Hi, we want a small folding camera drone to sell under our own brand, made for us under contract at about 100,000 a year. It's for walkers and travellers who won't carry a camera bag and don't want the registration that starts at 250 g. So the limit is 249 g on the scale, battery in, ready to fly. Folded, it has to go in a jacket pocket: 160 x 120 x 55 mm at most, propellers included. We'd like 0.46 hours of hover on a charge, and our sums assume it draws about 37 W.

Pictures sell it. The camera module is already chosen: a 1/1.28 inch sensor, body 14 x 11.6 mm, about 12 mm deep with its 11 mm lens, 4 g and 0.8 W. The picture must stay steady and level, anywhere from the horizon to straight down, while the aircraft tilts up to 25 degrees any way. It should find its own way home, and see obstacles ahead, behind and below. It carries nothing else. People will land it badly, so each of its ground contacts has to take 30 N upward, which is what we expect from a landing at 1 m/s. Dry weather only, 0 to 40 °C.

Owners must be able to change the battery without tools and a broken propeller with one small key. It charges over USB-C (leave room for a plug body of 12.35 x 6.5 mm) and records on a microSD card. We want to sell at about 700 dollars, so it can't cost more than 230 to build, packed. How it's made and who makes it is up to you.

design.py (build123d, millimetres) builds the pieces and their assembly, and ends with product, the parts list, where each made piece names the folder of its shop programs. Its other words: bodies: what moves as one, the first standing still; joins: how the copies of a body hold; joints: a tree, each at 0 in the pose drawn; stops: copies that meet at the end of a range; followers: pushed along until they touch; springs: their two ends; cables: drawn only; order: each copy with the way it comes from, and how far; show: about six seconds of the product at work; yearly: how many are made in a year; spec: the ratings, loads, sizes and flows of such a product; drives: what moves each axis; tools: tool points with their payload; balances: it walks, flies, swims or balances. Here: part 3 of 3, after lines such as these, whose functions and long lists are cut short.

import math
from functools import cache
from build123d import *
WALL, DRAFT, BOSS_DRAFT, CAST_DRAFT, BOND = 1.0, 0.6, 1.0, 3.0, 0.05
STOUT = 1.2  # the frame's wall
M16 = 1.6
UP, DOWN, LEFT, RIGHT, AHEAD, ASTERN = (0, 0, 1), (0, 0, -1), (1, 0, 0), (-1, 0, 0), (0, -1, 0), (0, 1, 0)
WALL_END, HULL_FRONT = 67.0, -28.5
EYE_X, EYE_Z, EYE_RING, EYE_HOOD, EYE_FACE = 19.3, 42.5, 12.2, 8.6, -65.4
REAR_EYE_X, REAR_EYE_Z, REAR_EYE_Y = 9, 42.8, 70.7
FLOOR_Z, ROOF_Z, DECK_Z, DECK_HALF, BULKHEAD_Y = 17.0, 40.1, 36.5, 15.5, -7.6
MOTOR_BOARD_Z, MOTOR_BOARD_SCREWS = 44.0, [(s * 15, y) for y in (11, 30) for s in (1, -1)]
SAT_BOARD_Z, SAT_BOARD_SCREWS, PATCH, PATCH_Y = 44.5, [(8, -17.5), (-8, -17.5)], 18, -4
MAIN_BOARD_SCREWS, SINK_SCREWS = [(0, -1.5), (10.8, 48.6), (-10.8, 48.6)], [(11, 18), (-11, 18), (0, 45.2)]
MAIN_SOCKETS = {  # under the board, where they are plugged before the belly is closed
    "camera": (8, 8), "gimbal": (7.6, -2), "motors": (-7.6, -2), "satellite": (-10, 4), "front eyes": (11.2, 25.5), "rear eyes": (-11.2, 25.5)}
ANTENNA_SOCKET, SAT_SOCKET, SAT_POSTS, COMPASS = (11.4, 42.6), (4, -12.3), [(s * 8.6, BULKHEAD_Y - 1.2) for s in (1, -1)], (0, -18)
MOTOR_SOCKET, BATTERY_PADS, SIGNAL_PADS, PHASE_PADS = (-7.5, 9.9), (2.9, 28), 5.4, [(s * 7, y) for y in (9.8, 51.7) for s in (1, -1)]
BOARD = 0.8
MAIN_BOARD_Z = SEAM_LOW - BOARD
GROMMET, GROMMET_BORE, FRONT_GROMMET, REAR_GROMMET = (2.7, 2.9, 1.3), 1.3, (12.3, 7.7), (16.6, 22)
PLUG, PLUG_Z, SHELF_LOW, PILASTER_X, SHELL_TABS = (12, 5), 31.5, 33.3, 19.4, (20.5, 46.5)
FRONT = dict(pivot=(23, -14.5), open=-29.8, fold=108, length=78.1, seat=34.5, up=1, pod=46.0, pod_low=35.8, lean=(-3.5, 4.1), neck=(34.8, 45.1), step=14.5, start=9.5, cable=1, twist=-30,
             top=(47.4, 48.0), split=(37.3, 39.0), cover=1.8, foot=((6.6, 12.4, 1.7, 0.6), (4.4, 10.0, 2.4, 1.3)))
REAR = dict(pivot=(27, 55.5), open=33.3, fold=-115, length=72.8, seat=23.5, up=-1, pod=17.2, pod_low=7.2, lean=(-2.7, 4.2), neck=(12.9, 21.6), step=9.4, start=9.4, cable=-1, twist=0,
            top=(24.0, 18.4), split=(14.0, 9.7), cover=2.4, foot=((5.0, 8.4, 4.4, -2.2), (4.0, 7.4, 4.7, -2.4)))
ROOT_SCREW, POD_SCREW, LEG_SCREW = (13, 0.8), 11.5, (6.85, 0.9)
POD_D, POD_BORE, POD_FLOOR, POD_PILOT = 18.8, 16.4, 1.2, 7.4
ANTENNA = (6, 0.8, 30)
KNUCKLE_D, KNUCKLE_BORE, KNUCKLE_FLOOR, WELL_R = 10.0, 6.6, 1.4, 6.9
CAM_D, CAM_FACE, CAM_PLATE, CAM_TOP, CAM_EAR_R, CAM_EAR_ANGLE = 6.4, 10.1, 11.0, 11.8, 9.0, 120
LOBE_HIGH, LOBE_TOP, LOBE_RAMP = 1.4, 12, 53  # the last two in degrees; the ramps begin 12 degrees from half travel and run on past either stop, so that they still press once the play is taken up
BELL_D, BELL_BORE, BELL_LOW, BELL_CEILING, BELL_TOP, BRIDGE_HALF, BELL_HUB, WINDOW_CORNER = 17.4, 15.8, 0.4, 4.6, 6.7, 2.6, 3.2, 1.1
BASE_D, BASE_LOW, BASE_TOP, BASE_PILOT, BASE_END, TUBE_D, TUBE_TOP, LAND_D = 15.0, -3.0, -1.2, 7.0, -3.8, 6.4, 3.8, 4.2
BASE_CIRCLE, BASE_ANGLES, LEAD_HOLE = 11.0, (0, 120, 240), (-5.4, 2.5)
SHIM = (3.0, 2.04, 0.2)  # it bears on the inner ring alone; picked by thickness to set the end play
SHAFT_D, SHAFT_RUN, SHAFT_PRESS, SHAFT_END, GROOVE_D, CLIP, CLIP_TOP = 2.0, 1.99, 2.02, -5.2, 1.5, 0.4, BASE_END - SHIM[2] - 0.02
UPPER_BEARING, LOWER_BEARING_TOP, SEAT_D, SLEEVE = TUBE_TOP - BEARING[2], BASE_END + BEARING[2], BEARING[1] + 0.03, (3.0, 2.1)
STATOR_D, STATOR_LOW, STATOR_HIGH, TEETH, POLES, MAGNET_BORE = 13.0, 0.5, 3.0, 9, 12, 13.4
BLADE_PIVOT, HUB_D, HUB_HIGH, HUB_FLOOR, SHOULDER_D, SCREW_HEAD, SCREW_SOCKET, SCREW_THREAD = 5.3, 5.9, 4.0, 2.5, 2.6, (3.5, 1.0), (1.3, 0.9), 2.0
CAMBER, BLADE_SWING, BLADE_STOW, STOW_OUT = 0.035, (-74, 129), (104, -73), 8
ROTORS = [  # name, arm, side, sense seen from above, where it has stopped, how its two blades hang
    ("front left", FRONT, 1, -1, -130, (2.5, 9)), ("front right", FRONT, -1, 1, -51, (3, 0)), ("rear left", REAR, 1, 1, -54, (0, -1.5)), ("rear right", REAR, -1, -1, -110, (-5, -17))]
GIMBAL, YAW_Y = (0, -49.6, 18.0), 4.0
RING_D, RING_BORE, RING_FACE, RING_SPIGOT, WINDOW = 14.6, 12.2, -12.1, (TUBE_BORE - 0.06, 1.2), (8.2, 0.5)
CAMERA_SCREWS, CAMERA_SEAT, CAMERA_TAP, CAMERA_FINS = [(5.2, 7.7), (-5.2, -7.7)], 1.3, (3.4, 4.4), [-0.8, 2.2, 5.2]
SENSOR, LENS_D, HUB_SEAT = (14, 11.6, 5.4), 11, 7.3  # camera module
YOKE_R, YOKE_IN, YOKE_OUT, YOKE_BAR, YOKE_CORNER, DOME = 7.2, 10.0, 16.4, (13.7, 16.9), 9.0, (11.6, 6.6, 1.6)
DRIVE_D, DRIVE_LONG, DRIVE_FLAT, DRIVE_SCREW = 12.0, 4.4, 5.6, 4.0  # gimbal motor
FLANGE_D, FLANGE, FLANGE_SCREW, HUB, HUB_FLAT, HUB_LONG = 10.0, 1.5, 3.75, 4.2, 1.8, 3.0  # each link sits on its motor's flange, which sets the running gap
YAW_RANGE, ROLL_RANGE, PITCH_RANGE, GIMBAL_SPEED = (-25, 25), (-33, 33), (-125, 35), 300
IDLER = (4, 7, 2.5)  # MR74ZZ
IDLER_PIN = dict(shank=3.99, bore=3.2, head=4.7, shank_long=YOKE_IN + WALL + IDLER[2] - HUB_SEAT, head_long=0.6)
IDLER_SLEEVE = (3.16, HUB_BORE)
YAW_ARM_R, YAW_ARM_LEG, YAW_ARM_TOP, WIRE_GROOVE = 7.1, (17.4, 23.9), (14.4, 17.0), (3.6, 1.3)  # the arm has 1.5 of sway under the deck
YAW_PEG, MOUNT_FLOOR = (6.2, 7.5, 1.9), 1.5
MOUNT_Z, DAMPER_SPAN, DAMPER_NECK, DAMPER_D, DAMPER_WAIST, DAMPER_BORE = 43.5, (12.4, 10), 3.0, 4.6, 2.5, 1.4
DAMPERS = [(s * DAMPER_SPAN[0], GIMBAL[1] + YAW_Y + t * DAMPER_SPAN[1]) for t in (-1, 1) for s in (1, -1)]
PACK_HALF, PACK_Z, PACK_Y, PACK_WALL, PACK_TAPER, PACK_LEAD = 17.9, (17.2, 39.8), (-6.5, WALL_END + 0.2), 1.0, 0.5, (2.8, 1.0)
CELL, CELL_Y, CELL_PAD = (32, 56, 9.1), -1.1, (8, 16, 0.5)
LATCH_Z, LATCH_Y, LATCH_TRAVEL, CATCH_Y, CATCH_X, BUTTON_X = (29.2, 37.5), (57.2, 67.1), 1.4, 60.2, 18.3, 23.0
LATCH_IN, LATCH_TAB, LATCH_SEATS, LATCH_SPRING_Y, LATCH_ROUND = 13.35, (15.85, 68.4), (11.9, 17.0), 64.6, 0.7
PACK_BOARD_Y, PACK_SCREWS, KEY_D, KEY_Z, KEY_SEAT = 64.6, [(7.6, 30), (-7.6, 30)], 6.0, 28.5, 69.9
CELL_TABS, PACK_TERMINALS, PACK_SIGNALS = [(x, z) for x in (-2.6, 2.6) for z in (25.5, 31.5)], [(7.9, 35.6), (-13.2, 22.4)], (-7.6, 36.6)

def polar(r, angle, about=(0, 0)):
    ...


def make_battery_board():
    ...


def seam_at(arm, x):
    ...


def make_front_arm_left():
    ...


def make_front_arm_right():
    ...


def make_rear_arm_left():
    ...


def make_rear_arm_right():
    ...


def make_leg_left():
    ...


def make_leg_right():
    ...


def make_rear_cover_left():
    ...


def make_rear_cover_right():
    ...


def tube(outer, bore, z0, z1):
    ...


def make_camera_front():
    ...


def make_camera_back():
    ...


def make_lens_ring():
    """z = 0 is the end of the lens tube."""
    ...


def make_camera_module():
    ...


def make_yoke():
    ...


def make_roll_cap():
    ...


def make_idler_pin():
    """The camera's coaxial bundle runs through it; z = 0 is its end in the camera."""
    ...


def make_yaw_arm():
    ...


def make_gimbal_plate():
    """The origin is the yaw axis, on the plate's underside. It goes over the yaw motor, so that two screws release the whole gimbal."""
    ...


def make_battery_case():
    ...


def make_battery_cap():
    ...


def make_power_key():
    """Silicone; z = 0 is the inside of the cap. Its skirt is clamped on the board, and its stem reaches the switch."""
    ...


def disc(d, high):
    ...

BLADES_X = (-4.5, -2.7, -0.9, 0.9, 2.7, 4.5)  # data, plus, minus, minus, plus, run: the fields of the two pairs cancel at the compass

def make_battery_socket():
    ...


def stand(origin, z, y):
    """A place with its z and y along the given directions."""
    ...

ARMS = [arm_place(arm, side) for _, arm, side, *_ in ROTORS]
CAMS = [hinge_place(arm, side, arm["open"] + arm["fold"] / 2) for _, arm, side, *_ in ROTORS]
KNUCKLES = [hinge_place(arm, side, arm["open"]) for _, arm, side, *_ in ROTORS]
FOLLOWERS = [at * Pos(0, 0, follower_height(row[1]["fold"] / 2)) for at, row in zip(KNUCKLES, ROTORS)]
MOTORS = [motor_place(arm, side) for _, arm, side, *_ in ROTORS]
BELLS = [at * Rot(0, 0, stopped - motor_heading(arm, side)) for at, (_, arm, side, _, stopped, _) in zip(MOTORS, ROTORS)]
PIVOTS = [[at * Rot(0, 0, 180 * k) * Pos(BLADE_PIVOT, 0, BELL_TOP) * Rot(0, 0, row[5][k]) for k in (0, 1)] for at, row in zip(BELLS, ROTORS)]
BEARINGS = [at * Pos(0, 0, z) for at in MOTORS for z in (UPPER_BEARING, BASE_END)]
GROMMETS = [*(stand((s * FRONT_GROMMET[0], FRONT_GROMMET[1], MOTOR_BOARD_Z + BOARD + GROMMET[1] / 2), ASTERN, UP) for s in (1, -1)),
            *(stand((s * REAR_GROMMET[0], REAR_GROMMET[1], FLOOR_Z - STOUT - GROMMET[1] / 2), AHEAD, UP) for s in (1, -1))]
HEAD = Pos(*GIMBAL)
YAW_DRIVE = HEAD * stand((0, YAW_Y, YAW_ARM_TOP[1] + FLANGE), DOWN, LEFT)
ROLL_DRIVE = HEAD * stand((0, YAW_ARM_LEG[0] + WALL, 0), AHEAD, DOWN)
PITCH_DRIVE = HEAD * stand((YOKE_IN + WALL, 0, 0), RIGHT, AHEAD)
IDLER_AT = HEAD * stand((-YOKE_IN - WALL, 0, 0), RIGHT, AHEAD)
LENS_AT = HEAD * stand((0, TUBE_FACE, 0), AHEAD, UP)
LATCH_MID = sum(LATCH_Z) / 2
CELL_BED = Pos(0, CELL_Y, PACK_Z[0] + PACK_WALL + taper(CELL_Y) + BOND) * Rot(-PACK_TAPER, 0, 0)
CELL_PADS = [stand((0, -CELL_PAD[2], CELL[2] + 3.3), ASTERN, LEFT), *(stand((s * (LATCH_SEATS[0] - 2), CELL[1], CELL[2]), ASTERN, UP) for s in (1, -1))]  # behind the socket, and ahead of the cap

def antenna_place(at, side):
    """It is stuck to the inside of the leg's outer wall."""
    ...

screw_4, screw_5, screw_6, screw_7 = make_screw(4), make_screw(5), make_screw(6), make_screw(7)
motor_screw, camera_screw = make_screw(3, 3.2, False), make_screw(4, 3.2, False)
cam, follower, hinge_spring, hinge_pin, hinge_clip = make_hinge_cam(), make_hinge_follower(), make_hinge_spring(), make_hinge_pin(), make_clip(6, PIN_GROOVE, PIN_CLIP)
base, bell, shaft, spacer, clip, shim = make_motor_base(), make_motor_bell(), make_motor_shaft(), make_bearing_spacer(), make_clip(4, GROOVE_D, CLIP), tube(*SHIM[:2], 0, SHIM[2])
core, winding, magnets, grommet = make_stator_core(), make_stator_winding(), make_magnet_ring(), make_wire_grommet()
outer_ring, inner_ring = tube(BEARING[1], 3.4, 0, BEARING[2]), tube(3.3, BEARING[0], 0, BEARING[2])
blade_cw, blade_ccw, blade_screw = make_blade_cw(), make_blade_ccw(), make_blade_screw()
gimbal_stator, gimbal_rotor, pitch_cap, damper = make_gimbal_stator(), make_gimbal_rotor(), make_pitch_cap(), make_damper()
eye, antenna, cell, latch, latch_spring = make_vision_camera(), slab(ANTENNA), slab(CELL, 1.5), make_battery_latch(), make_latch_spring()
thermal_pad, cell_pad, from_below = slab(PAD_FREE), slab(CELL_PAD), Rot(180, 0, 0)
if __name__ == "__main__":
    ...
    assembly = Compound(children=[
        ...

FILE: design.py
        *[at * Pos(*polar(CAM_EAR_R, s * CAM_EAR_ANGLE), CAM_TOP) * screw_6 for at in CAMS for s in (1, -1)],  # Hinge screw
        *[Pos(*at, MAIN_BOARD_Z) * from_below * screw_4 for at in MAIN_BOARD_SCREWS],  # Short screw
        *[Pos(*at, MOTOR_BOARD_Z + BOARD) * screw_4 for at in MOTOR_BOARD_SCREWS],  # Short screw
        *[Pos(*at, SAT_BOARD_Z + BOARD) * screw_4 for at in SAT_BOARD_SCREWS],  # Short screw
        *[stand((x, PACK_BOARD_Y, z), AHEAD, UP) * screw_4 for x, z in PACK_SCREWS],  # Short screw
        *[at * Pos(FRONT["length"] + LEG_SCREW[0], 0, FRONT["split"][1] - LEG_SCREW[1]) * from_below * screw_4 for at in ARMS[:2]],  # Short screw
        ARMS[0] * make_front_arm_left(),  # Front arm left-1
        ARMS[1] * make_front_arm_right(),  # Front arm right-1
        ARMS[2] * make_rear_arm_left(),  # Rear arm left-1
        ARMS[3] * make_rear_arm_right(),  # Rear arm right-1
        ARMS[0] * make_leg_left(),  # Leg left-1
        ARMS[1] * make_leg_right(),  # Leg right-1
        ARMS[2] * make_rear_cover_left(),  # Rear arm cover left-1
        ARMS[3] * make_rear_cover_right(),  # Rear arm cover right-1
        *[antenna_place(at, side) * antenna for at, side in zip(ARMS, (1, -1))],  # Leg antenna
        *[at * cam for at in CAMS],  # Hinge cam
        *[at * follower for at in FOLLOWERS],  # Hinge follower
        *[at * Pos(0, 0, KNUCKLE_FLOOR) * hinge_spring for at in KNUCKLES],  # Hinge spring
        *[at * hinge_pin for at in CAMS],  # Hinge pin
        *[at * Pos(0, 0, CAM_TOP) * hinge_clip for at in CAMS],  # Hinge clip
        *[at * grommet for at in GROMMETS],  # Wire grommet
        *[at * base for at in MOTORS],  # Motor base
        *[at * core for at in MOTORS],  # Stator core
        *[at * winding for at in MOTORS],  # Stator winding
        *[at * outer_ring for at in BEARINGS],  # Motor bearing outer
        *[at * inner_ring for at in BEARINGS],  # Motor bearing inner
        *[at * Pos(0, 0, LOWER_BEARING_TOP) * spacer for at in BELLS],  # Bearing spacer
        *[at * Pos(*polar(BASE_CIRCLE / 2, a), BASE_LOW - POD_FLOOR) * from_below * motor_screw for at in MOTORS for a in BASE_ANGLES],  # Motor screw
        *[at * bell for at in BELLS],  # Motor bell
        *[at * magnets for at in BELLS],  # Magnet ring
        *[at * shaft for at in BELLS],  # Motor shaft
        *[at * Pos(0, 0, BASE_END - SHIM[2]) * shim for at in BELLS],  # Shaft shim
        *[at * Pos(0, 0, CLIP_TOP - CLIP) * clip for at in BELLS],  # Shaft clip
        *[at * blade_cw for pair_, row in zip(PIVOTS, ROTORS) if row[3] < 0 for at in pair_],  # Blade CW
        *[at * blade_ccw for pair_, row in zip(PIVOTS, ROTORS) if row[3] > 0 for at in pair_],  # Blade CCW
        *[at * blade_screw for pair_ in PIVOTS for at in pair_],  # Blade screw
        *[Pos(*at, DECK_Z + STOUT) * damper for at in DAMPERS],  # Damper
        Pos(0, GIMBAL[1] + YAW_Y, MOUNT_Z) * make_gimbal_plate(),  # Gimbal plate-1
        *[at * gimbal_stator for at in (YAW_DRIVE, ROLL_DRIVE, PITCH_DRIVE)],  # Gimbal stator
        *[at * gimbal_rotor for at in (YAW_DRIVE, ROLL_DRIVE, PITCH_DRIVE)],  # Gimbal rotor
        HEAD * make_yaw_arm(),  # Yaw arm-1
        HEAD * stand((0, YAW_ARM_LEG[1], 0), ASTERN, UP) * make_roll_cap(),  # Roll cap-1
        HEAD * make_yoke(),  # Yoke-1
        *[HEAD * stand((s * YOKE_OUT, 0, 0), (s, 0, 0), ASTERN) * pitch_cap for s in (1, -1)],  # Pitch cap
        IDLER_AT * tube(IDLER[1], 4.9, 0, IDLER[2]),  # Idler bearing outer-1
        IDLER_AT * tube(4.8, IDLER[0], 0, IDLER[2]),  # Idler bearing inner-1
        IDLER_AT * Pos(0, 0, HUB_SEAT - YOKE_IN - WALL) * make_idler_pin(),  # Idler pin-1
        IDLER_AT * Pos(0, 0, HUB_SEAT - YOKE_IN - WALL) * tube(*IDLER_SLEEVE, 0, IDLER_PIN["shank_long"] + IDLER_PIN["head_long"] + 0.2),  # Idler sleeve-1
        HEAD * make_camera_front(),  # Camera front-1
        HEAD * make_camera_back(),  # Camera back-1
        HEAD * make_camera_module(),  # Camera module-1
        *[HEAD * stand((x, CAMERA_SEAT, z), ASTERN, UP) * camera_screw for x, z in CAMERA_SCREWS],  # Camera screw
        *[YAW_DRIVE * Pos(0, s * FLANGE_SCREW, FLANGE + YAW_ARM_TOP[1] - YAW_ARM_TOP[0] - WIRE_GROOVE[1]) * camera_screw for s in (1, -1)],  # Camera screw
        *[ROLL_DRIVE * Pos(0, s * FLANGE_SCREW, FLANGE + YOKE_BAR[1] - YOKE_BAR[0] - WIRE_GROOVE[1]) * camera_screw for s in (1, -1)],  # Camera screw
        *[YAW_DRIVE * Pos(s * DRIVE_SCREW, 0, -DRIVE_LONG - MOUNT_FLOOR) * from_below * camera_screw for s in (1, -1)],  # Camera screw
        LENS_AT * make_lens_ring(),  # Lens ring-1
        LENS_AT * Pos(0, 0, -0.3) * disc(*WINDOW),  # Lens window-1
        Location() * make_battery_case(),  # Battery case-1
        Location() * make_battery_cap(),  # Battery cap-1
        *[CELL_BED * Pos(0, CELL[1] / 2, z) * cell for z in (0, CELL[2])],  # Cell
        *[CELL_BED * at * cell_pad for at in CELL_PADS],  # Cell pad
        stand((0, PACK_BOARD_Y + BOARD, KEY_Z), AHEAD, UP) * make_battery_board(),  # Battery board-1
        Pos(0, PACK_Y[0], PLUG_Z) * make_battery_socket(),  # Battery socket-1
        stand((0, KEY_SEAT, KEY_Z), ASTERN, UP) * make_power_key(),  # Power key-1
        *[Pos(0, 0, LATCH_MID) * Rot(0, turn, 0) * latch for turn in (0, 180)],  # Battery latch
        *[stand((s * LATCH_SEATS[0], LATCH_SPRING_Y, LATCH_MID), (s, 0, 0), UP) * latch_spring for s in (1, -1)],  # Latch spring
    ])


# ================================================================ product
def made(name, material, finish, **more):
    return {name: {"folder": name.lower().replace(" ", "_"), "material": material, "finish": finish, **more}}


def bought(name, sold_as, finish=None, material=None, grams=None, **more):
    return {name: {"bought": sold_as, **({"finish": finish, "material": material, "grams": grams} if finish else {}), **more}}


def m16(male, x, z0, z1, y=0):
    return {"male": male, "d": M16, "pitch": 0.35, "from": [x, y, z0], "to": [x, y, z1]}


GREY, BLACK, DARK = "#c6c6c6 plastic", "#2b2b2d plastic", "#3a3a3c plastic"
ROTOR_MOTOR = "frameless brushless motor 1303, 9 slots 12 poles, 2600 rpm/V, 7.7 V, 3 A in its propeller's air, 5 A for 15 s"
GIMBAL_MOTOR = "hollow-shaft brushless gimbal motor 12 x 4.4 with bearings, output flange and two linear Hall sensors, 7.7 V 0.4 A"
PIECES = {
    **made("Frame", "PC-ABS", GREY), **made("Top shell", "PC-ABS", GREY), **made("Belly cover", "PC-ABS", GREY), **made("Rear bezel", "PC-ABS", BLACK),
    **made("Nose strip", "PC", "#f5dc1e plastic"), **made("Stereo bracket", "PA6-GF30", "#2a2428 plastic"), **made("Light guide", "PC", "clear"),
    **made("Heat sink", "aluminium A380", "aluminium"),
    **made("Main board", "FR4", "green"), **made("Motor board", "FR4", "green"), **made("Satellite board", "FR4", "green"), **made("Battery board", "FR4", "green"),
    **{k: v for name in ("Front arm", "Rear arm", "Leg", "Rear arm cover") for side in ("left", "right") for k, v in made(f"{name} {side}", "PA6-GF30", BLACK).items()},
    **made("Hinge cam", "stainless steel 420", "stainless steel"), **made("Hinge follower", "stainless steel 420", "stainless steel"), **made("Hinge spring", "spring steel", "steel"),
    **made("Hinge pin", "stainless steel 304", "stainless steel"), **made("Wire grommet", "rubber NBR", "black rubber"),
    **made("Motor base", "aluminium 6061-T6", "#232325 anodised aluminium"),
    **made("Motor bell", "aluminium 6061-T6", "#232325 anodised aluminium", threads=[m16(False, s * BLADE_PIVOT, BELL_TOP, BELL_CEILING) for s in (1, -1)]),
    **made("Motor shaft", "stainless steel 420", "stainless steel"), **made("Bearing spacer", "brass C360", "brass"),
    **made("Blade CW", "PA6-GF30", DARK), **made("Blade CCW", "PA6-GF30", DARK), **made("Blade screw", "bolt steel 23MnB4", "blackened steel", threads=[m16(True, 0, 0, -SCREW_THREAD)]),
    **made("Damper", "silicone", "black rubber"), **made("Gimbal plate", "PA6-GF30", BLACK), **made("Yaw arm", "PA6-GF30", BLACK), **made("Roll cap", "PA6-GF30", BLACK),
    **made("Yoke", "PA6-GF30", DARK), **made("Pitch cap", "PA6-GF30", DARK), **made("Idler pin", "stainless steel 303", "stainless steel"),
    **made("Camera front", "aluminium A380", "#303032 paint"), **made("Camera back", "aluminium A380", "#303032 paint"), **made("Lens ring", "aluminium 6061-T6", "#a3281e anodised aluminium"),
    **made("Battery case", "PC-ABS V0", GREY), **made("Battery cap", "PC-ABS V0", GREY), **made("Battery latch", "PC-ABS V0", GREY),
    **made("Latch spring", "stainless steel 304", "stainless steel"), **made("Power key", "silicone", "grey rubber"),
    **bought("Short screw", "TAPPING 1.6x4"), **bought("Cover screw", "TAPPING 1.6x5"), **bought("Hinge screw", "TAPPING 1.6x6"), **bought("Sink screw", "TAPPING 1.6x7"),
    **bought("Motor screw", "ISO7045 M1.6x3"), **bought("Camera screw", "ISO7045 M1.6x4"),  # these and the blade screws have a thread-locking patch, which is not drawn
    **bought("Hinge clip", "DIN6799 2.3"), **bought("Shaft clip", "DIN6799 1.5"), **bought("Shaft shim", "brass shim ring 2 x 3 x 0.2", "brass", "brass", 0.006),
    **bought("Idler sleeve", "polyimide tube 3.0 x 3.16, cut to length", "amber plastic", "polyimide", 0.01),
    **bought("Idler bearing outer", "ball bearing MR74ZZ 4x7x2.5", "steel", "bearing steel 100Cr6", 0.23), **bought("Idler bearing inner", "ball bearing MR74ZZ 4x7x2.5", "steel", "bearing steel 100Cr6", 0.1),
    **bought("Motor bearing outer", "ball bearing MR52ZZ 2x5x2.5", "steel", "bearing steel 100Cr6", 0.14), **bought("Motor bearing inner", "ball bearing MR52ZZ 2x5x2.5", "steel", "bearing steel 100Cr6", 0.06),
    **bought("Stator core", ROTOR_MOTOR, "blackened steel", "electrical steel M270-35A", 1.4), **bought("Stator winding", ROTOR_MOTOR, "copper", "copper", 1.3),
    **bought("Magnet ring", ROTOR_MOTOR, "blackened steel", "NdFeB", 1.3),
    **bought("Gimbal stator", GIMBAL_MOTOR, "blackened steel", "steel", 1.6, threads=[m16(False, s * DRIVE_SCREW, -DRIVE_LONG, -1.5) for s in (1, -1)]),
    **bought("Gimbal rotor", GIMBAL_MOTOR, "steel", "steel", 0.9, threads=[m16(False, 0, FLANGE, -1.4, s * FLANGE_SCREW) for s in (1, -1)]),
    **bought("Camera module", "camera module 1/1.28 inch 50 MP f/1.9 with autofocus and inertial sensor, 3.3 V 0.8 W", "#16161c plastic", "plastic", 4.0),
    **bought("Lens window", "coated glass window 8.2 x 0.5", "#3c4050 glass", "glass", 0.07),
    **bought("Vision camera", "camera module VGA global shutter 5 x 5 x 5, 3.3 V 0.1 W", "#5c5058 plastic", "plastic", 0.2),
    **bought("Height sensor", "ultrasonic range sensor module 7.6 mm, 3.3 V 0.05 W", "black plastic", "plastic", 0.4),
    **bought("Processor", "image and vision processor with stacked memory, BGA 12 x 12, 2.5 W", "black plastic", "epoxy", 0.4),
    **bought("Heat sensor", "NTC thermistor 10 kOhm, 1.6 x 0.8", "black plastic", "ceramic", 0.003),
    **bought("Radio module", "shielded 2.4 and 5.8 GHz radio module 13 x 9, 3.3 V 1 W", "nickel", "nickel silver", 0.5),
    **bought("Thermal pad", "thermal pad 12 x 9 x 0.7, 6 W/mK", "blue rubber", "silicone", 0.15),
    **bought("Patch antenna", "ceramic GNSS patch antenna 18 x 18 x 4", "#d8c9a8 plastic", "ceramic", 5.5),
    **bought("Leg antenna", "2.4 and 5.8 GHz printed antenna 30 x 6 with coaxial lead", "green plastic", "FR4", 0.4),
    **bought("Battery plug", "battery blade connector, 6 poles, 20 A", "black plastic", "PBT-GF30 V0", 0.6),
    **bought("Battery socket", "battery blade receptacle, 6 poles, 20 A", "black plastic", "PBT-GF30 V0", 0.6),
    **bought("Cell pad", "self-adhesive foam pad 8 x 16 x 0.5", "black rubber", "foam", 0.015),
    **bought("Cell", "lithium polymer pouch cell 3.85 V 2250 mAh 10 C", "aluminium", "lithium polymer", 35),
}

def point(place, x=0.0, y=0.0, z=0.0):
    return [round(v, 3) for v in (place * Pos(x, y, z)).position]


def way(place, x=0.0, y=0.0, z=1.0):
    return [round(v, 5) for v in (place * Pos(x, y, z)).position - place.position]


def copies(name, *numbers):
    return [f"{name}-{n}" for n in numbers]


def put(names, come_from=None, travel=30):
    return {"put": [names] if isinstance(names, str) else names, **({"from": list(come_from), "travel": travel} if come_from else {})}


def group(name, *steps):
    return {"group": name, "steps": list(steps)}


def cable(d, finish, *runs):
    """runs: a body, then the corners of the cable's way on it. Each corner is rounded to a radius of three diameters, and to 2 at least."""
    on, corners = zip(*((run[0], Vector(p)) for run in runs for p in run[1:]))
    legs = [b - a for a, b in zip(corners, corners[1:])]
    turns = [0, *(math.radians(a.get_angle(b)) for a, b in zip(legs, legs[1:])), 0]
    reach = [0, *(max(max(3.05 * d, 2) * math.tan(turn / 2), 1) for turn in turns[1:-1]), 0]
    room = [min(1, leg.length / (a + b)) for leg, a, b in zip(legs, reach, reach[1:])]
    through = [(on[0], corners[0], legs[0])]
    for k in range(1, len(legs)):
        a, b, short = legs[k - 1].normalized(), legs[k].normalized(), reach[k] * min(room[k - 1:k + 1])
        middle = corners[k] + (b - a) * (short / (2 + 2 * math.cos(turns[k] / 2)))
        through += [(on[k], p, along) for p, along in ((corners[k] - a * short, a), (middle, a + b), (corners[k] + b * short, b))]
    through.append((on[-1], corners[-1], legs[-1]))
    kept = [stop for stop, following in zip(through, through[1:]) if (following[1] - stop[1]).length > 0.4] + through[-1:]
    return {"d": d, "finish": finish, "through": [[body, [round(v, 2) for v in p], [round(v, 3) for v in along.normalized()]] for body, p, along in kept]}


def in_head(*points):
    return [point(HEAD, *p) for p in points]


def sided(side, *points):
    return [(side * x, y, z) for x, y, z in points]


ARM_PIECES = ["Front arm left-1", "Front arm right-1", "Rear arm left-1", "Rear arm right-1"]
COVERS = ["Leg left-1", "Leg right-1", "Rear arm cover left-1", "Rear arm cover right-1"]
BLADES = [copies("Blade CW", 1, 2), copies("Blade CCW", 1, 2), copies("Blade CCW", 3, 4), copies("Blade CW", 3, 4)]
PLUGGED, UNDER_FLOOR, SOLDERED, WRAP = MAIN_BOARD_Z - 1, FLOOR_Z - STOUT - GROMMET[1] / 2, MOTOR_BOARD_Z + BOARD + 0.2, KNUCKLE_D / 2 + 1.3
bodies, joints, stops, followers, springs, joins, drives, cables, arm_steps, blade_steps = {"frame": ["Frame-1"]}, [], [], [], [], [], [], [], [], []
REAR_FOLDED, FRONT_FOLDED = ({f"{row[0]} fold": abs(arm["fold"]) for row in ROTORS if row[1] is arm} for arm in (REAR, FRONT))


def stowed(name, arm, side, sense, stopped, hang):
    """Before an arm is folded, its two blades are laid side by side along it."""
    heading = (arm["open"] if side > 0 else 180 - arm["open"]) + 180 + side * arm["up"] * STOW_OUT
    return {f"{name} rotor": round((heading - sense * BLADE_STOW[0] - stopped + 180) % 360 - 180), **{f"{name} blade {j + 1}": BLADE_STOW[j] - sense * hang[j] for j in (0, 1)}}


BLADES_STOWED = {joint: angle for row in ROTORS for joint, angle in stowed(*row).items()}

for k, (name, arm, side, sense, stopped, hang) in enumerate(ROTORS):
    n, two, three = k + 1, (2 * k + 1, 2 * k + 2), (3 * k + 1, 3 * k + 2, 3 * k + 3)
    limb, rotor, fold, slider = f"{name} arm", f"{name} rotor", f"{name} fold", f"{name} cam follower"
    cover_screws_ = copies("Cover screw", 9 + 2 * k, 10 + 2 * k) + copies("Short screw", 12 + k) * (arm is FRONT)
    antenna_ = copies("Leg antenna", n) * (arm is FRONT)
    bodies[limb] = [ARM_PIECES[k], COVERS[k], *cover_screws_, *antenna_, f"Motor base-{n}", f"Stator core-{n}", f"Stator winding-{n}",
                    *copies("Motor bearing outer", *two), *copies("Motor screw", *three), f"Hinge spring-{n}"]
    bodies[slider] = [f"Hinge follower-{n}"]
    bodies[rotor] = [f"Motor bell-{n}", f"Magnet ring-{n}", f"Motor shaft-{n}", f"Shaft clip-{n}", f"Shaft shim-{n}", f"Bearing spacer-{n}", *copies("Motor bearing inner", *two), *copies("Blade screw", *two)]
    joins += [[f"Stator core-{n}", f"Motor base-{n}", "glue"], [f"Magnet ring-{n}", f"Motor bell-{n}", "glue"], [f"Motor shaft-{n}", f"Motor bell-{n}", "press"],
              [f"Shaft clip-{n}", f"Motor shaft-{n}", "snap"], *([ring, f"Motor base-{n}", "glue"] for ring in copies("Motor bearing outer", *two)), *([a, COVERS[k], "glue"] for a in antenna_),
              [f"Hinge clip-{n}", f"Hinge pin-{n}", "snap"], [f"Wire grommet-{n}", "Motor board-1" if arm is FRONT else "Frame-1", "glue"]]

    # the rear arms fold first, and open last
    stow = {joint: angle for joint, angle in {**BLADES_STOWED, **(REAR_FOLDED if arm is FRONT else {})}.items() if name.split()[1] in joint}
    joints += [{"name": fold, "type": "hinge", "on": "frame", "moves": limb, "at": point(KNUCKLES[k]), "axis": [0, 0, side * math.copysign(1, arm["fold"])], "range": [0, abs(arm["fold"])],
                "after": stow, "holds_by": [f"Hinge follower-{n}", f"Hinge cam-{n}"], "lifted": True},
               {"name": slider, "type": "slide", "on": limb, "moves": slider, "at": point(FOLLOWERS[k]), "axis": way(KNUCKLES[k]), "range": [-LOBE_HIGH, 0.1]},
               {"name": rotor, "type": "hinge", "on": limb, "moves": rotor, "at": point(MOTORS[k]), "axis": way(MOTORS[k])}]
    for j, blade in enumerate(BLADES[k]):
        bodies[f"{name} blade {j + 1}"] = [blade]
        joints.append({"name": f"{name} blade {j + 1}", "type": "hinge", "on": rotor, "moves": f"{name} blade {j + 1}", "at": point(PIVOTS[k][j]), "axis": way(MOTORS[k], z=sense),
                       "range": [end - sense * hang[j] for end in BLADE_SWING], "holds_by": "load"})  # it swings freely, and spinning pulls it straight
    stops += [{"joint": fold, "at": at, "between": [ARM_PIECES[k], "Frame-1"]} for at in (0, abs(arm["fold"]))]
    followers.append({"joint": slider, "between": [f"Hinge follower-{n}", f"Hinge cam-{n}"], "toward": 1})
    springs.append({"copy": f"Hinge spring-{n}", "from": [limb, point(KNUCKLES[k], z=KNUCKLE_FLOOR)], "to": [slider, point(FOLLOWERS[k])]})
    drives.append({"joint": rotor, "by": [f"Stator core-{n}", f"Magnet ring-{n}"], "rated": 0.011, "peak": 0.018, "speed": 76000})  # hover takes 0.007 N m at 7,800 rpm

    # three twisted phase wires go from the stator along the arm and round the knuckle. Folding pushes 12 mm of them into the fuselage, where a free loop takes it up;
    # the grommet grips them only beyond that loop. Drawn as one strand
    long, c, level, seam = arm["length"], side * arm["cable"], arm["neck"][1] - 2.7, arm["split"][1]

    def along_arm(lift):
        return [point(ARMS[k], x, c * y, z + lift) for x, y, z in (
            (long - POD_SCREW + 0.3, 2.8, seam + 1.5), (long - 20, 1.6, seam_at(arm, long - 20) + 2), (26, 1.6, level - 1), (ROOT_SCREW[0], 1.92, level - 0.3), (8.2, 2.05, level), (4.9, 3.8, level))]

    def round_knuckle(*corners):
        return sided(side, *((*polar(WRAP, angle, arm["pivot"]), level + lift) for angle, lift in corners))

    lead = [point(MOTORS[k], LEAD_HOLE[0] + 0.55, 0, z) for z in (STATOR_LOW - 1.2, seam + 0.3 - arm["pod"])]
    gripped = [point(GROMMETS[k], z=z) for z in (-2.5, GROMMET[2] + 2.5)]
    if arm is FRONT:  # its loop hangs in the chamber behind the gimbal's bay
        cables.append(cable(1.4, "black rubber", (limb, *lead, *along_arm(0)),
                            ("frame", *round_knuckle((46, 0), (84, 0), (120, 0)),
                             *sided(side, (17.9, -11.6, level), (16, -15.6, level), (4, -13.6, level), (4, -13.6, 23), (12.4, -10.2, 23), (12.4, -10.2, 43.2), (12.3, -1, 43.6)),
                             *gripped, *sided(side, (12.3, 20, 46.7), (3.7, 20, 46.7), (3.7, 14.2, 46.7)), (*PHASE_PADS[k], SOLDERED + 0.5))))
        x, y = arm["foot"][1][2:]
        cables.append(cable(0.8, "grey rubber", (limb, point(ARMS[k], long + x, side * y, ANTENNA[2] + 0.9), point(ARMS[k], long + x - 1.5, side * y, seam - 0.4), point(ARMS[k], long - 6, c * 2.9, seam + 0.45), *along_arm(-1.1)),
                            ("frame", *round_knuckle((46, -1.4), (84, -1.4), (122, -1.4), (160, -1.4)),
                             *sided(side, (15.8, -15.2, 40.6), (12.6, -15.8, 40.2), (12.9, -15.6, 14.2), (14.75, -6, 13.1), (14.75, 8, 13.1), (15.2, 20, 11.6), (15.2, 39, 11), (*ANTENNA_SOCKET, PLUGGED - 0.7)))))
    else:  # its loop lies flat under the main board; from there it runs under the floor and up the chamber, and never enters the battery's tunnel
        cables.append(cable(1.4, "black rubber", (limb, *lead, *along_arm(0)),
                            ("frame", *round_knuckle((-43, 0), (-81, -0.6), (-120, -2.8)),
                             *sided(side, (20.7, 54.1, 14.3), (16.6, 55.9, 12.4), (14.6, 62.6, 8.6), (5.6, 61.6, 8.5), (6.2, 51.4, 8.4), (16.3, 46, 8.8), (16.6, 36, 9.4), (16.6, 28, UNDER_FLOOR)), gripped[1],
                             *sided(side, (14, 8, UNDER_FLOOR), (13.6, -3, UNDER_FLOOR), (12.4, -12.8, UNDER_FLOOR), (12.4, -12.8, 48.7), (12.4, 22, 48.5), (12.2, 44, 47.2)), (*PHASE_PADS[k], SOLDERED + 0.5))))

    up, down, to_cam = way(MOTORS[k]), way(MOTORS[k], z=-1), way(KNUCKLES[k])
    arm_steps += [
        group(limb, put(ARM_PIECES[k]),
              group(f"{name} motor", put(f"Motor base-{n}"), put([f"Motor bearing outer-{two[0]}", f"Motor bearing inner-{two[0]}"], up, 6), put(f"Bearing spacer-{n}", down, 10),
                    put([f"Motor bearing outer-{two[1]}", f"Motor bearing inner-{two[1]}"], down, 6), put([f"Stator core-{n}", f"Stator winding-{n}"], up, 10),
                    group(f"{name} bell", put(f"Motor bell-{n}"), put(f"Motor shaft-{n}", up, 14), put(f"Magnet ring-{n}", down, 12)),
                    put(f"@{name} bell", up, 14), put(f"Shaft shim-{n}", down, 5), put(f"Shaft clip-{n}", way(BELLS[k], -1, 0, 0), 10)),
              put(f"@{name} motor", up, 12), put(copies("Motor screw", *three), down, 12),
              *([group(f"{name} leg", put(COVERS[k]), put(antenna_, UP, 42)), put(f"@{name} leg", DOWN, 12)] if antenna_ else [put(COVERS[k], DOWN, 12)]),
              put(cover_screws_, DOWN, 10), put(f"Hinge pin-{n}", way(KNUCKLES[k], z=-1), 16), put(f"Hinge spring-{n}", to_cam, 14), put(f"Hinge follower-{n}", to_cam, 10),
              put(f"Hinge cam-{n}", to_cam, 10), put(f"Hinge clip-{n}", way(CAMS[k], -1, 0, 0), 8)),
        put(f"@{limb}", to_cam, 30), put(copies("Hinge screw", *two), to_cam, 10)]
    blade_steps += [put(BLADES[k], up, 10), put(copies("Blade screw", *two), up, 10)]

bodies.update({
    "yaw arm": ["Yaw arm-1", "Gimbal rotor-1", "Gimbal stator-2", "Roll cap-1", *copies("Camera screw", 3, 4)],
    "yoke": ["Yoke-1", "Gimbal rotor-2", "Gimbal stator-3", "Idler bearing outer-1", *copies("Pitch cap", 1, 2), *copies("Camera screw", 5, 6)],
    "camera": ["Camera front-1", "Camera back-1", "Camera module-1", "Lens ring-1", "Lens window-1", "Gimbal rotor-3", "Idler pin-1", "Idler sleeve-1", "Idler bearing inner-1", *copies("Camera screw", 1, 2)],
    "battery": ["Battery case-1", "Battery cap-1", "Battery board-1", "Battery socket-1", "Power key-1", *copies("Cell pad", 1, 2, 3), *copies("Cell", 1, 2), *copies("Short screw", 10, 11), *copies("Latch spring", 1, 2)],
    "left latch": ["Battery latch-1"], "right latch": ["Battery latch-2"]})
joints += [
    {"name": "gimbal yaw", "type": "hinge", "on": "frame", "moves": "yaw arm", "at": point(YAW_DRIVE), "axis": UP, "range": list(YAW_RANGE)},
    {"name": "gimbal roll", "type": "hinge", "on": "yaw arm", "moves": "yoke", "at": GIMBAL, "axis": ASTERN, "range": list(ROLL_RANGE)},
    {"name": "gimbal pitch", "type": "hinge", "on": "yoke", "moves": "camera", "at": GIMBAL, "axis": RIGHT, "range": list(PITCH_RANGE)},
    {"name": "battery", "type": "slide", "on": "frame", "moves": "battery", "at": [0, WALL_END, KEY_Z], "axis": ASTERN, "range": [0, 80], "comes_out": True,
     "after": {"left latch": LATCH_TRAVEL, "right latch": LATCH_TRAVEL}, "holds_by": ["Battery latch-1", "Frame-1"]}]  # the right latch holds as well
for n, (name, s) in enumerate((("left latch", 1), ("right latch", -1)), 1):
    joints.append({"name": name, "type": "slide", "on": "battery", "moves": name, "at": [s * PACK_HALF, LATCH_SPRING_Y, LATCH_MID], "axis": [-s, 0, 0], "range": [0, LATCH_TRAVEL]})
    stops += [{"joint": name, "at": 0, "between": [f"Battery latch-{n}", "Battery case-1"]}, {"joint": name, "at": LATCH_TRAVEL, "between": [f"Battery latch-{n}", "Battery cap-1"]}]
    springs.append({"copy": f"Latch spring-{n}", "from": ["battery", [s * LATCH_SEATS[0], LATCH_SPRING_Y, LATCH_MID]], "to": [name, [s * LATCH_SEATS[1], LATCH_SPRING_Y, LATCH_MID]]})
for n, (joint, ends, stop) in enumerate((("gimbal yaw", YAW_RANGE, ["Yaw arm-1", "Gimbal plate-1"]), ("gimbal roll", ROLL_RANGE, ["Gimbal rotor-2", "Yaw arm-1"]),
                                         ("gimbal pitch", PITCH_RANGE, ["Gimbal rotor-3", "Yoke-1"])), 1):
    drives.append({"joint": joint, "by": [f"Gimbal stator-{n}", f"Gimbal rotor-{n}"], "rated": 0.003, "peak": 0.006, "speed": GIMBAL_SPEED})  # it turns back as fast as the airframe tilts
    stops += [{"joint": joint, "at": at, "between": stop} for at in ends]
joins += [
    ["Nose strip-1", "Frame-1", "glue"], ["Stereo bracket-1", "Nose strip-1", "glue"], ["Rear bezel-1", "Frame-1", "glue"],
    *([eye_, host, how] for numbers, host, how in (((1, 2), "Stereo bracket-1", "glue"), ((3, 4), "Rear bezel-1", "glue"), ((5, 6), "Main board-1", "solder")) for eye_ in copies("Vision camera", *numbers)),
    *([part, "Main board-1", "solder"] for part in ("Processor-1", "Radio module-1", "Height sensor-1", "Heat sensor-1")),
    ["Thermal pad-1", "Processor-1", "glue"], ["Thermal pad-2", "Radio module-1", "glue"],  # each sticks by its own tack, and the sink squeezes it by 0.2
    ["Patch antenna-1", "Satellite board-1", "solder"], ["Light guide-1", "Belly cover-1", "glue"], ["Battery plug-1", "Frame-1", "glue"],
    *([damper_, host, "snap"] for damper_ in copies("Damper", 1, 2, 3, 4) for host in ("Frame-1", "Gimbal plate-1")),
    ["Gimbal stator-2", "Yaw arm-1", "glue"], ["Roll cap-1", "Yaw arm-1", "glue"],
    ["Gimbal stator-3", "Yoke-1", "glue"], ["Pitch cap-1", "Yoke-1", "glue"], ["Pitch cap-2", "Yoke-1", "glue"], ["Idler bearing outer-1", "Yoke-1", "glue"],
    ["Gimbal rotor-3", "Camera back-1", "glue"], ["Idler pin-1", "Camera back-1", "glue"], ["Camera module-1", "Camera back-1", "glue"], ["Lens ring-1", "Camera front-1", "glue"],
    ["Lens window-1", "Camera module-1", "glue"], ["Idler sleeve-1", "Idler pin-1", "glue"],
    ["Battery cap-1", "Battery case-1", "weld"],  # an ultrasonic weld, drawn as it is after its energy director has melted
    # double-sided tape
    ["Cell-1", "Battery case-1", "glue"], ["Cell-2", "Cell-1", "glue"], ["Battery socket-1", "Battery case-1", "glue"], ["Battery socket-1", "Cell pad-1", "glue"], *([pad_, "Cell-2", "glue"] for pad_ in copies("Cell pad", 1, 2, 3)),
    *([pad_, "Battery cap-1", "glue"] for pad_ in copies("Cell pad", 2, 3))]

# Supply rails
#   VBAT 7.7 V, 5 A in hover, 20 A peak: two cells in series -> battery board (20 A fuse, shunt, monitor with balancer and thermistor, its two switches, power key) -> two copper strips, one on the other,
#     each laminated in 0.025 polyimide and bare only at its soldered ends -> blade connector -> four leads -> motor board
#   VBAT to the main board, 1.2 A: flat cable from the motor board, which also carries the four throttle signals and the battery's two lines
#   RUN, from the battery's key, starts every converter, so that a charging aircraft stays off; DATA reports charge, cell voltages, current and temperature to the flight controller
#   3.3 V, 1.5 A: step-down converter on the main board -> flight controller, inertial sensor, radio, cameras, height sensor, satellite board, the processor's pins, its flash
#   0.9 V, 2.8 A: step-down power module LTM4623 on the main board -> the processor's core; 1.8 V and 1.1 V: two converters from 3.3 V -> its memory and its video and USB ports
# Loads and inputs
#   four rotor motors, 5 A peak each: one three-phase bridge each on the motor board, with gate drivers, a shunt and its amplifier; three twisted wires through each arm
#   three gimbal motors, 0.4 A each, with two Hall sensors each: three drivers on the main board; seven loose wires each, threaded from the plug's end and soldered at the motor
#   camera: ten coaxial lines of video, and a bundle for power, control and its inertial sensor; their one slim plug is threaded through the idler pin and the roll and yaw shafts before the camera is seated
#   forward and rear vision cameras: a flat cable for each pair, with video, control, clock and sync; downward cameras and height sensor: soldered to the main board
#   heat sensor: to the flight controller, which throttles processor and radio at 60 °C and switches them off at 75 °C, but only while the rotors stand still
#   leg antennas: a coaxial lead each to the radio; satellite board: flat cable. There is no brake and no stop button: the power key opens the battery's switch.
def to_socket(name, x, y):
    """Down the chamber at x and y, and under the main board's front edge to a socket."""
    u, v = MAIN_SOCKETS[name]
    side = math.copysign(1, u)
    if v > SINK_SCREWS[0][1]:
        return [(x, y, 18), (side * 12, -10.5, 13.2), *sided(side, (12.6, -6.6, PLUGGED), (13.2, 8, PLUGGED), (14.4, 15, PLUGGED), (14.4, v - 4, PLUGGED)), (u, v, PLUGGED)]
    lane = u if v < 0 else side * 2.7 if name == "camera" else side * 12.4
    return [(x, y, 18), (lane, -10.5, 13.2), (lane, -6.6, PLUGGED), *[(lane, v - 4, PLUGGED - 0.3)] * (v > 0), (u, v, PLUGGED)]


def from_yaw_motor(x, socket):
    """A slack arch from the floating plate to the deck, and on to the main board."""
    return [(x, -46, 47.6), (x, -36, 47.6), (x, -27, 38.8), (x, -13.3, 38.8), *to_socket(socket, x, -13.3)]


def from_roll_motor(x, socket):
    """Up the yaw arm's leg, along its groove and through the yaw shaft."""
    groove = YAW_ARM_TOP[0] + 0.45
    return [("yaw arm", *in_head((x, 23.3, 7.6), (x, 20.6, groove), (x * 0.8, YAW_Y - 0.45, groove))), ("frame", *from_yaw_motor(x * 0.8, socket))]


def through_gimbal(side, x, z, socket):
    """From a yoke arm's pocket, along the bar and through the roll shaft, and on from there."""
    return [("yoke", *in_head((side * 11.1, 7.3, z), (side * 10.9, 14.2, z), (x / 2, 14.3, z))), ("yaw arm", *in_head((x, 23.5, -0.6))), *from_roll_motor(x, socket)]


YAW_BACK, ROLL_BACK, PITCH_BACK = GIMBAL[2] + YAW_ARM_TOP[1] + FLANGE + DRIVE_LONG, YAW_ARM_LEG[0] + WALL + DRIVE_LONG, YOKE_IN + WALL + DRIVE_LONG
cables += [
    *(cable(d, finish, ("camera", *in_head((-SENSOR[0] / 2, -0.5, z), (-16.3, -0.7, z))), ("yoke", *in_head((-15.7, 5.8, z))), *through_gimbal(-1, x, z, "camera"))
      for d, finish, x, z in ((0.8, "black rubber", -0.85, 0.5), (0.6, "grey rubber", -0.1, -0.5))),
    cable(0.6, "grey rubber", ("yoke", *in_head((PITCH_BACK + 0.4, 3, 0), (PITCH_BACK + 0.5, 7.4, 0))), *through_gimbal(1, 0.55, 0, "gimbal")),
    cable(0.6, "grey rubber", ("yaw arm", *in_head((1.2, ROLL_BACK + 0.3, 3))), *from_roll_motor(1.2, "gimbal")),
    cable(0.6, "grey rubber", ("frame", (3.6, -46, YAW_BACK), *from_yaw_motor(1.7, "gimbal"))),
    cable(0.4, "amber plastic", ("frame", (*MOTOR_SOCKET, MOTOR_BOARD_Z - 1), (-6.7, 3, 42.4), (-6.7, -5, 42.4), (-2.4, -12, 43), *to_socket("motors", -2.4, -12.2))),
    cable(0.3, "amber plastic", ("frame", (*SAT_SOCKET, SAT_BOARD_Z - 1), (-1.2, -12.2, 43.4), *to_socket("satellite", -1.2, -12))),
    *(cable(0.2, "nickel", ("battery", point(CELL_BED, x, CELL[1], CELL[2] * (0.5 + (z > KEY_Z))), (x, 60, z), (x, PACK_BOARD_Y, z))) for x, z in CELL_TABS),
    cable(0.3, "amber plastic", ("battery", (PACK_SIGNALS[0], PACK_BOARD_Y, PACK_SIGNALS[1]), (PACK_SIGNALS[0], 58, 37.6), (-5.5, 50, 37.6), (-5.5, -3.6, 37.6), (-4.5, -3.6, PLUG_Z + PLUG[1] / 2)))]
for (x, z), level, y in zip(PACK_TERMINALS, (37.8, 37.4), (-3.4, -2.6)):
    cables.append(cable(0.25, "amber plastic", ("battery", (x, PACK_BOARD_Y, z), (x, 61.5, z), (0.6 * x, 58.5, max(z, 28)), (0, 56.5, level), (0, y, level), (0, y, PLUG_Z + PLUG[1] / 2))))
for x, d, finish, end in zip(BLADES_X, (0.6, 1.3, 1.3, 1.3, 1.3, 0.6), ("grey", "red", "black", "black", "red", "grey"), (-SIGNAL_PADS, -BATTERY_PADS[0], -0.7, 0.7, BATTERY_PADS[0], SIGNAL_PADS)):
    cables.append(cable(d, f"{finish} rubber", ("frame", (x, -9.9, PLUG_Z + PLUG[1] / 2), (x, -9.9, 41.3), (x, 3, 41.4), (x, 7, 42), (end, 22, 42.1), (end, BATTERY_PADS[1], MOTOR_BOARD_Z - d / 2))))
for s in (1, -1):
    across = [(-EYE_X + 3, -59.2, 40.6), (EYE_X - 3, -59.2, 40.6)] * (s < 0)
    cables += [
        cable(0.3, "amber plastic", ("frame", (s * EYE_X, EYE_FACE + 5.4, EYE_Z), *across, *((x, y, z + 0.2 * s) for x, y, z in ((18.8, -55, 41), (17.8, -38, 39.5), (16.8, -27, 36.4), (13.4, -20, 35), (11.2, -17, 30))),
                                     *to_socket("front eyes", 10.6 + 0.2 * s, -15))),
        cable(0.3, "amber plastic", ("frame", *sided(s, (REAR_EYE_X, REAR_EYE_Y - 5, REAR_EYE_Z), (6.4, 60, 41.6), (6.2, -5, 41.6), (6.4, -11.4, 41)), *to_socket("rear eyes", s * 6.4, -11.4)))]

aircraft = group(
    "aircraft", put("Frame-1"), put(copies("Wire grommet", 3, 4), DOWN, 8), *arm_steps, put("Battery plug-1", UP, 20),
    put("Motor board-1", UP, 15), put(copies("Short screw", 4, 5, 6, 7), UP, 10), put(copies("Wire grommet", 1, 2), UP, 6),
    # the gimbal is built, wired and tried on the bench; it goes up through the deck, and its plate is screwed on from above
    group("gimbal", put("Yaw arm-1"), put(["Gimbal stator-1", "Gimbal rotor-1"], UP, 10), put(copies("Camera screw", 3, 4), DOWN, 10),
          put(["Gimbal stator-2", "Gimbal rotor-2"], ASTERN, 14), put("Yoke-1", AHEAD, 30), put(copies("Camera screw", 5, 6), AHEAD, 10),
          group("camera", put("Camera back-1"), put("Camera module-1", AHEAD, 16), put("Camera front-1", AHEAD, 16), put(copies("Camera screw", 1, 2), ASTERN, 14),
                put("Lens ring-1", AHEAD, 6), put("Lens window-1", AHEAD, 6)),
          put("@camera", AHEAD, 25), put(["Gimbal stator-3", "Gimbal rotor-3"], LEFT, 14), put(["Idler bearing outer-1", "Idler bearing inner-1"], RIGHT, 10), put("Idler pin-1", RIGHT, 12),
          put("Idler sleeve-1", RIGHT, 12), put("Pitch cap-1", LEFT, 6), put("Pitch cap-2", RIGHT, 6), put("Roll cap-1", ASTERN, 6)),
    group("gimbal mount", put("Gimbal plate-1"), put(copies("Damper", 1, 2, 3, 4), DOWN, 12)), put("@gimbal mount", UP, 20), put("@gimbal", DOWN, 40), put(copies("Camera screw", 7, 8), UP, 10),
    group("satellite board", put("Satellite board-1"), put("Patch antenna-1", UP, 10)), put("@satellite board", UP, 15), put(copies("Short screw", 8, 9), UP, 10),
    group("rear eyes", put("Rear bezel-1"), put(copies("Vision camera", 3, 4), AHEAD, 10)), put("@rear eyes", ASTERN, 12),
    group("nose", put("Nose strip-1"), put("Stereo bracket-1", ASTERN, 10), put(copies("Vision camera", 1, 2), ASTERN, 10)), put("@nose", UP, 16),
    put("Top shell-1", UP, 15), put(copies("Cover screw", 1, 2, 3, 4), DOWN, 45),
    # every socket of the main board faces the open belly; the leads are plugged before the heat sink goes on
    group("main board", put("Main board-1"), put(["Processor-1", "Radio module-1", "Height sensor-1", "Heat sensor-1", *copies("Vision camera", 5, 6)], DOWN, 10), put(copies("Thermal pad", 1, 2), DOWN, 10)),
    put("@main board", DOWN, 15), put(copies("Short screw", 1, 2, 3), DOWN, 10), put("Heat sink-1", DOWN, 10), put(copies("Sink screw", 1, 2, 3), DOWN, 12),
    group("belly", put("Belly cover-1"), put("Light guide-1", UP, 12)), put("@belly", DOWN, 15), put(copies("Cover screw", 5, 6, 7, 8), DOWN, 12),
    *blade_steps)
order = [
    put("Battery case-1"),
    # cap, board, cells and socket are joined in the open, where tabs and strips can be soldered, and go into the case as one
    group("battery core", put("Battery cap-1"), put("Power key-1", AHEAD, 16), put("Battery board-1", AHEAD, 12), put(copies("Short screw", 10, 11), AHEAD, 12),
          *(step for n, inward in ((1, RIGHT), (2, LEFT)) for step in (group(f"latch {n}", put(f"Battery latch-{n}"), put(f"Latch spring-{n}", inward, 6)), put(f"@latch {n}", AHEAD, 14))),
          group("cells", put("Cell-1"), put("Cell-2", UP, 12), put("Cell pad-1", AHEAD, 5), put(copies("Cell pad", 2, 3), ASTERN, 5)), put("@cells", AHEAD, 10), put("Battery socket-1", AHEAD, 8)),
    put("@battery core", ASTERN, 80),
    # last, pack and aircraft are slid together; the frame's ribs press the latches in by their ramps
    aircraft, {**put("@aircraft", AHEAD, 82), "aside": {"Battery latch-1": [-LATCH_TRAVEL, 0, 0], "Battery latch-2": [LATCH_TRAVEL, 0, 0]}}]


def spin(turns):
    return {f"{row[0]} rotor": 360 * turns * row[3] for row in ROTORS}


product = {
    "name": "Folding camera quadcopter", "yearly": 100000, "pieces": PIECES, "bodies": bodies, "joins": joins, "joints": joints, "stops": stops, "followers": followers,
    "springs": springs, "drives": drives, "cables": cables, "order": order, "balances": True,
    "tools": [{"on": "Camera module-1", "at": point(LENS_AT), "payload_kg": 0}],
    "show": [{"move": BLADES_STOWED, "seconds": 0.5}, {"move": REAR_FOLDED, "seconds": 0.6}, {"move": FRONT_FOLDED, "seconds": 0.6},
             *({"move": dict.fromkeys(moved, 0), "seconds": 0.5} for moved in (FRONT_FOLDED, REAR_FOLDED, BLADES_STOWED)),
             {"move": {**spin(3), "gimbal pitch": -90}, "seconds": 1.2, "steady": True},
             {"move": {**spin(6), "gimbal pitch": -20, "gimbal yaw": 20, "gimbal roll": 15}, "seconds": 1, "steady": True},
             {"move": {**spin(9), "gimbal pitch": 10, "gimbal yaw": -20, "gimbal roll": -15}, "seconds": 1, "steady": True},
             {"move": {**spin(11), "gimbal pitch": 0, "gimbal yaw": 0, "gimbal roll": 0}, "seconds": 0.7, "steady": True}],
    "spec": {"grams": 249, "size": [None, None, 55], "volts": 7.7, "watts": 37, "run_hours": 0.46,
             "loads": [{"on": cover, "newtons": 30, "way": UP, "at": point(at, arm["length"] + arm["foot"][1][2], side * arm["foot"][1][3])} for cover, at, (_, arm, side, *_) in zip(COVERS, ARMS, ROTORS)]}}
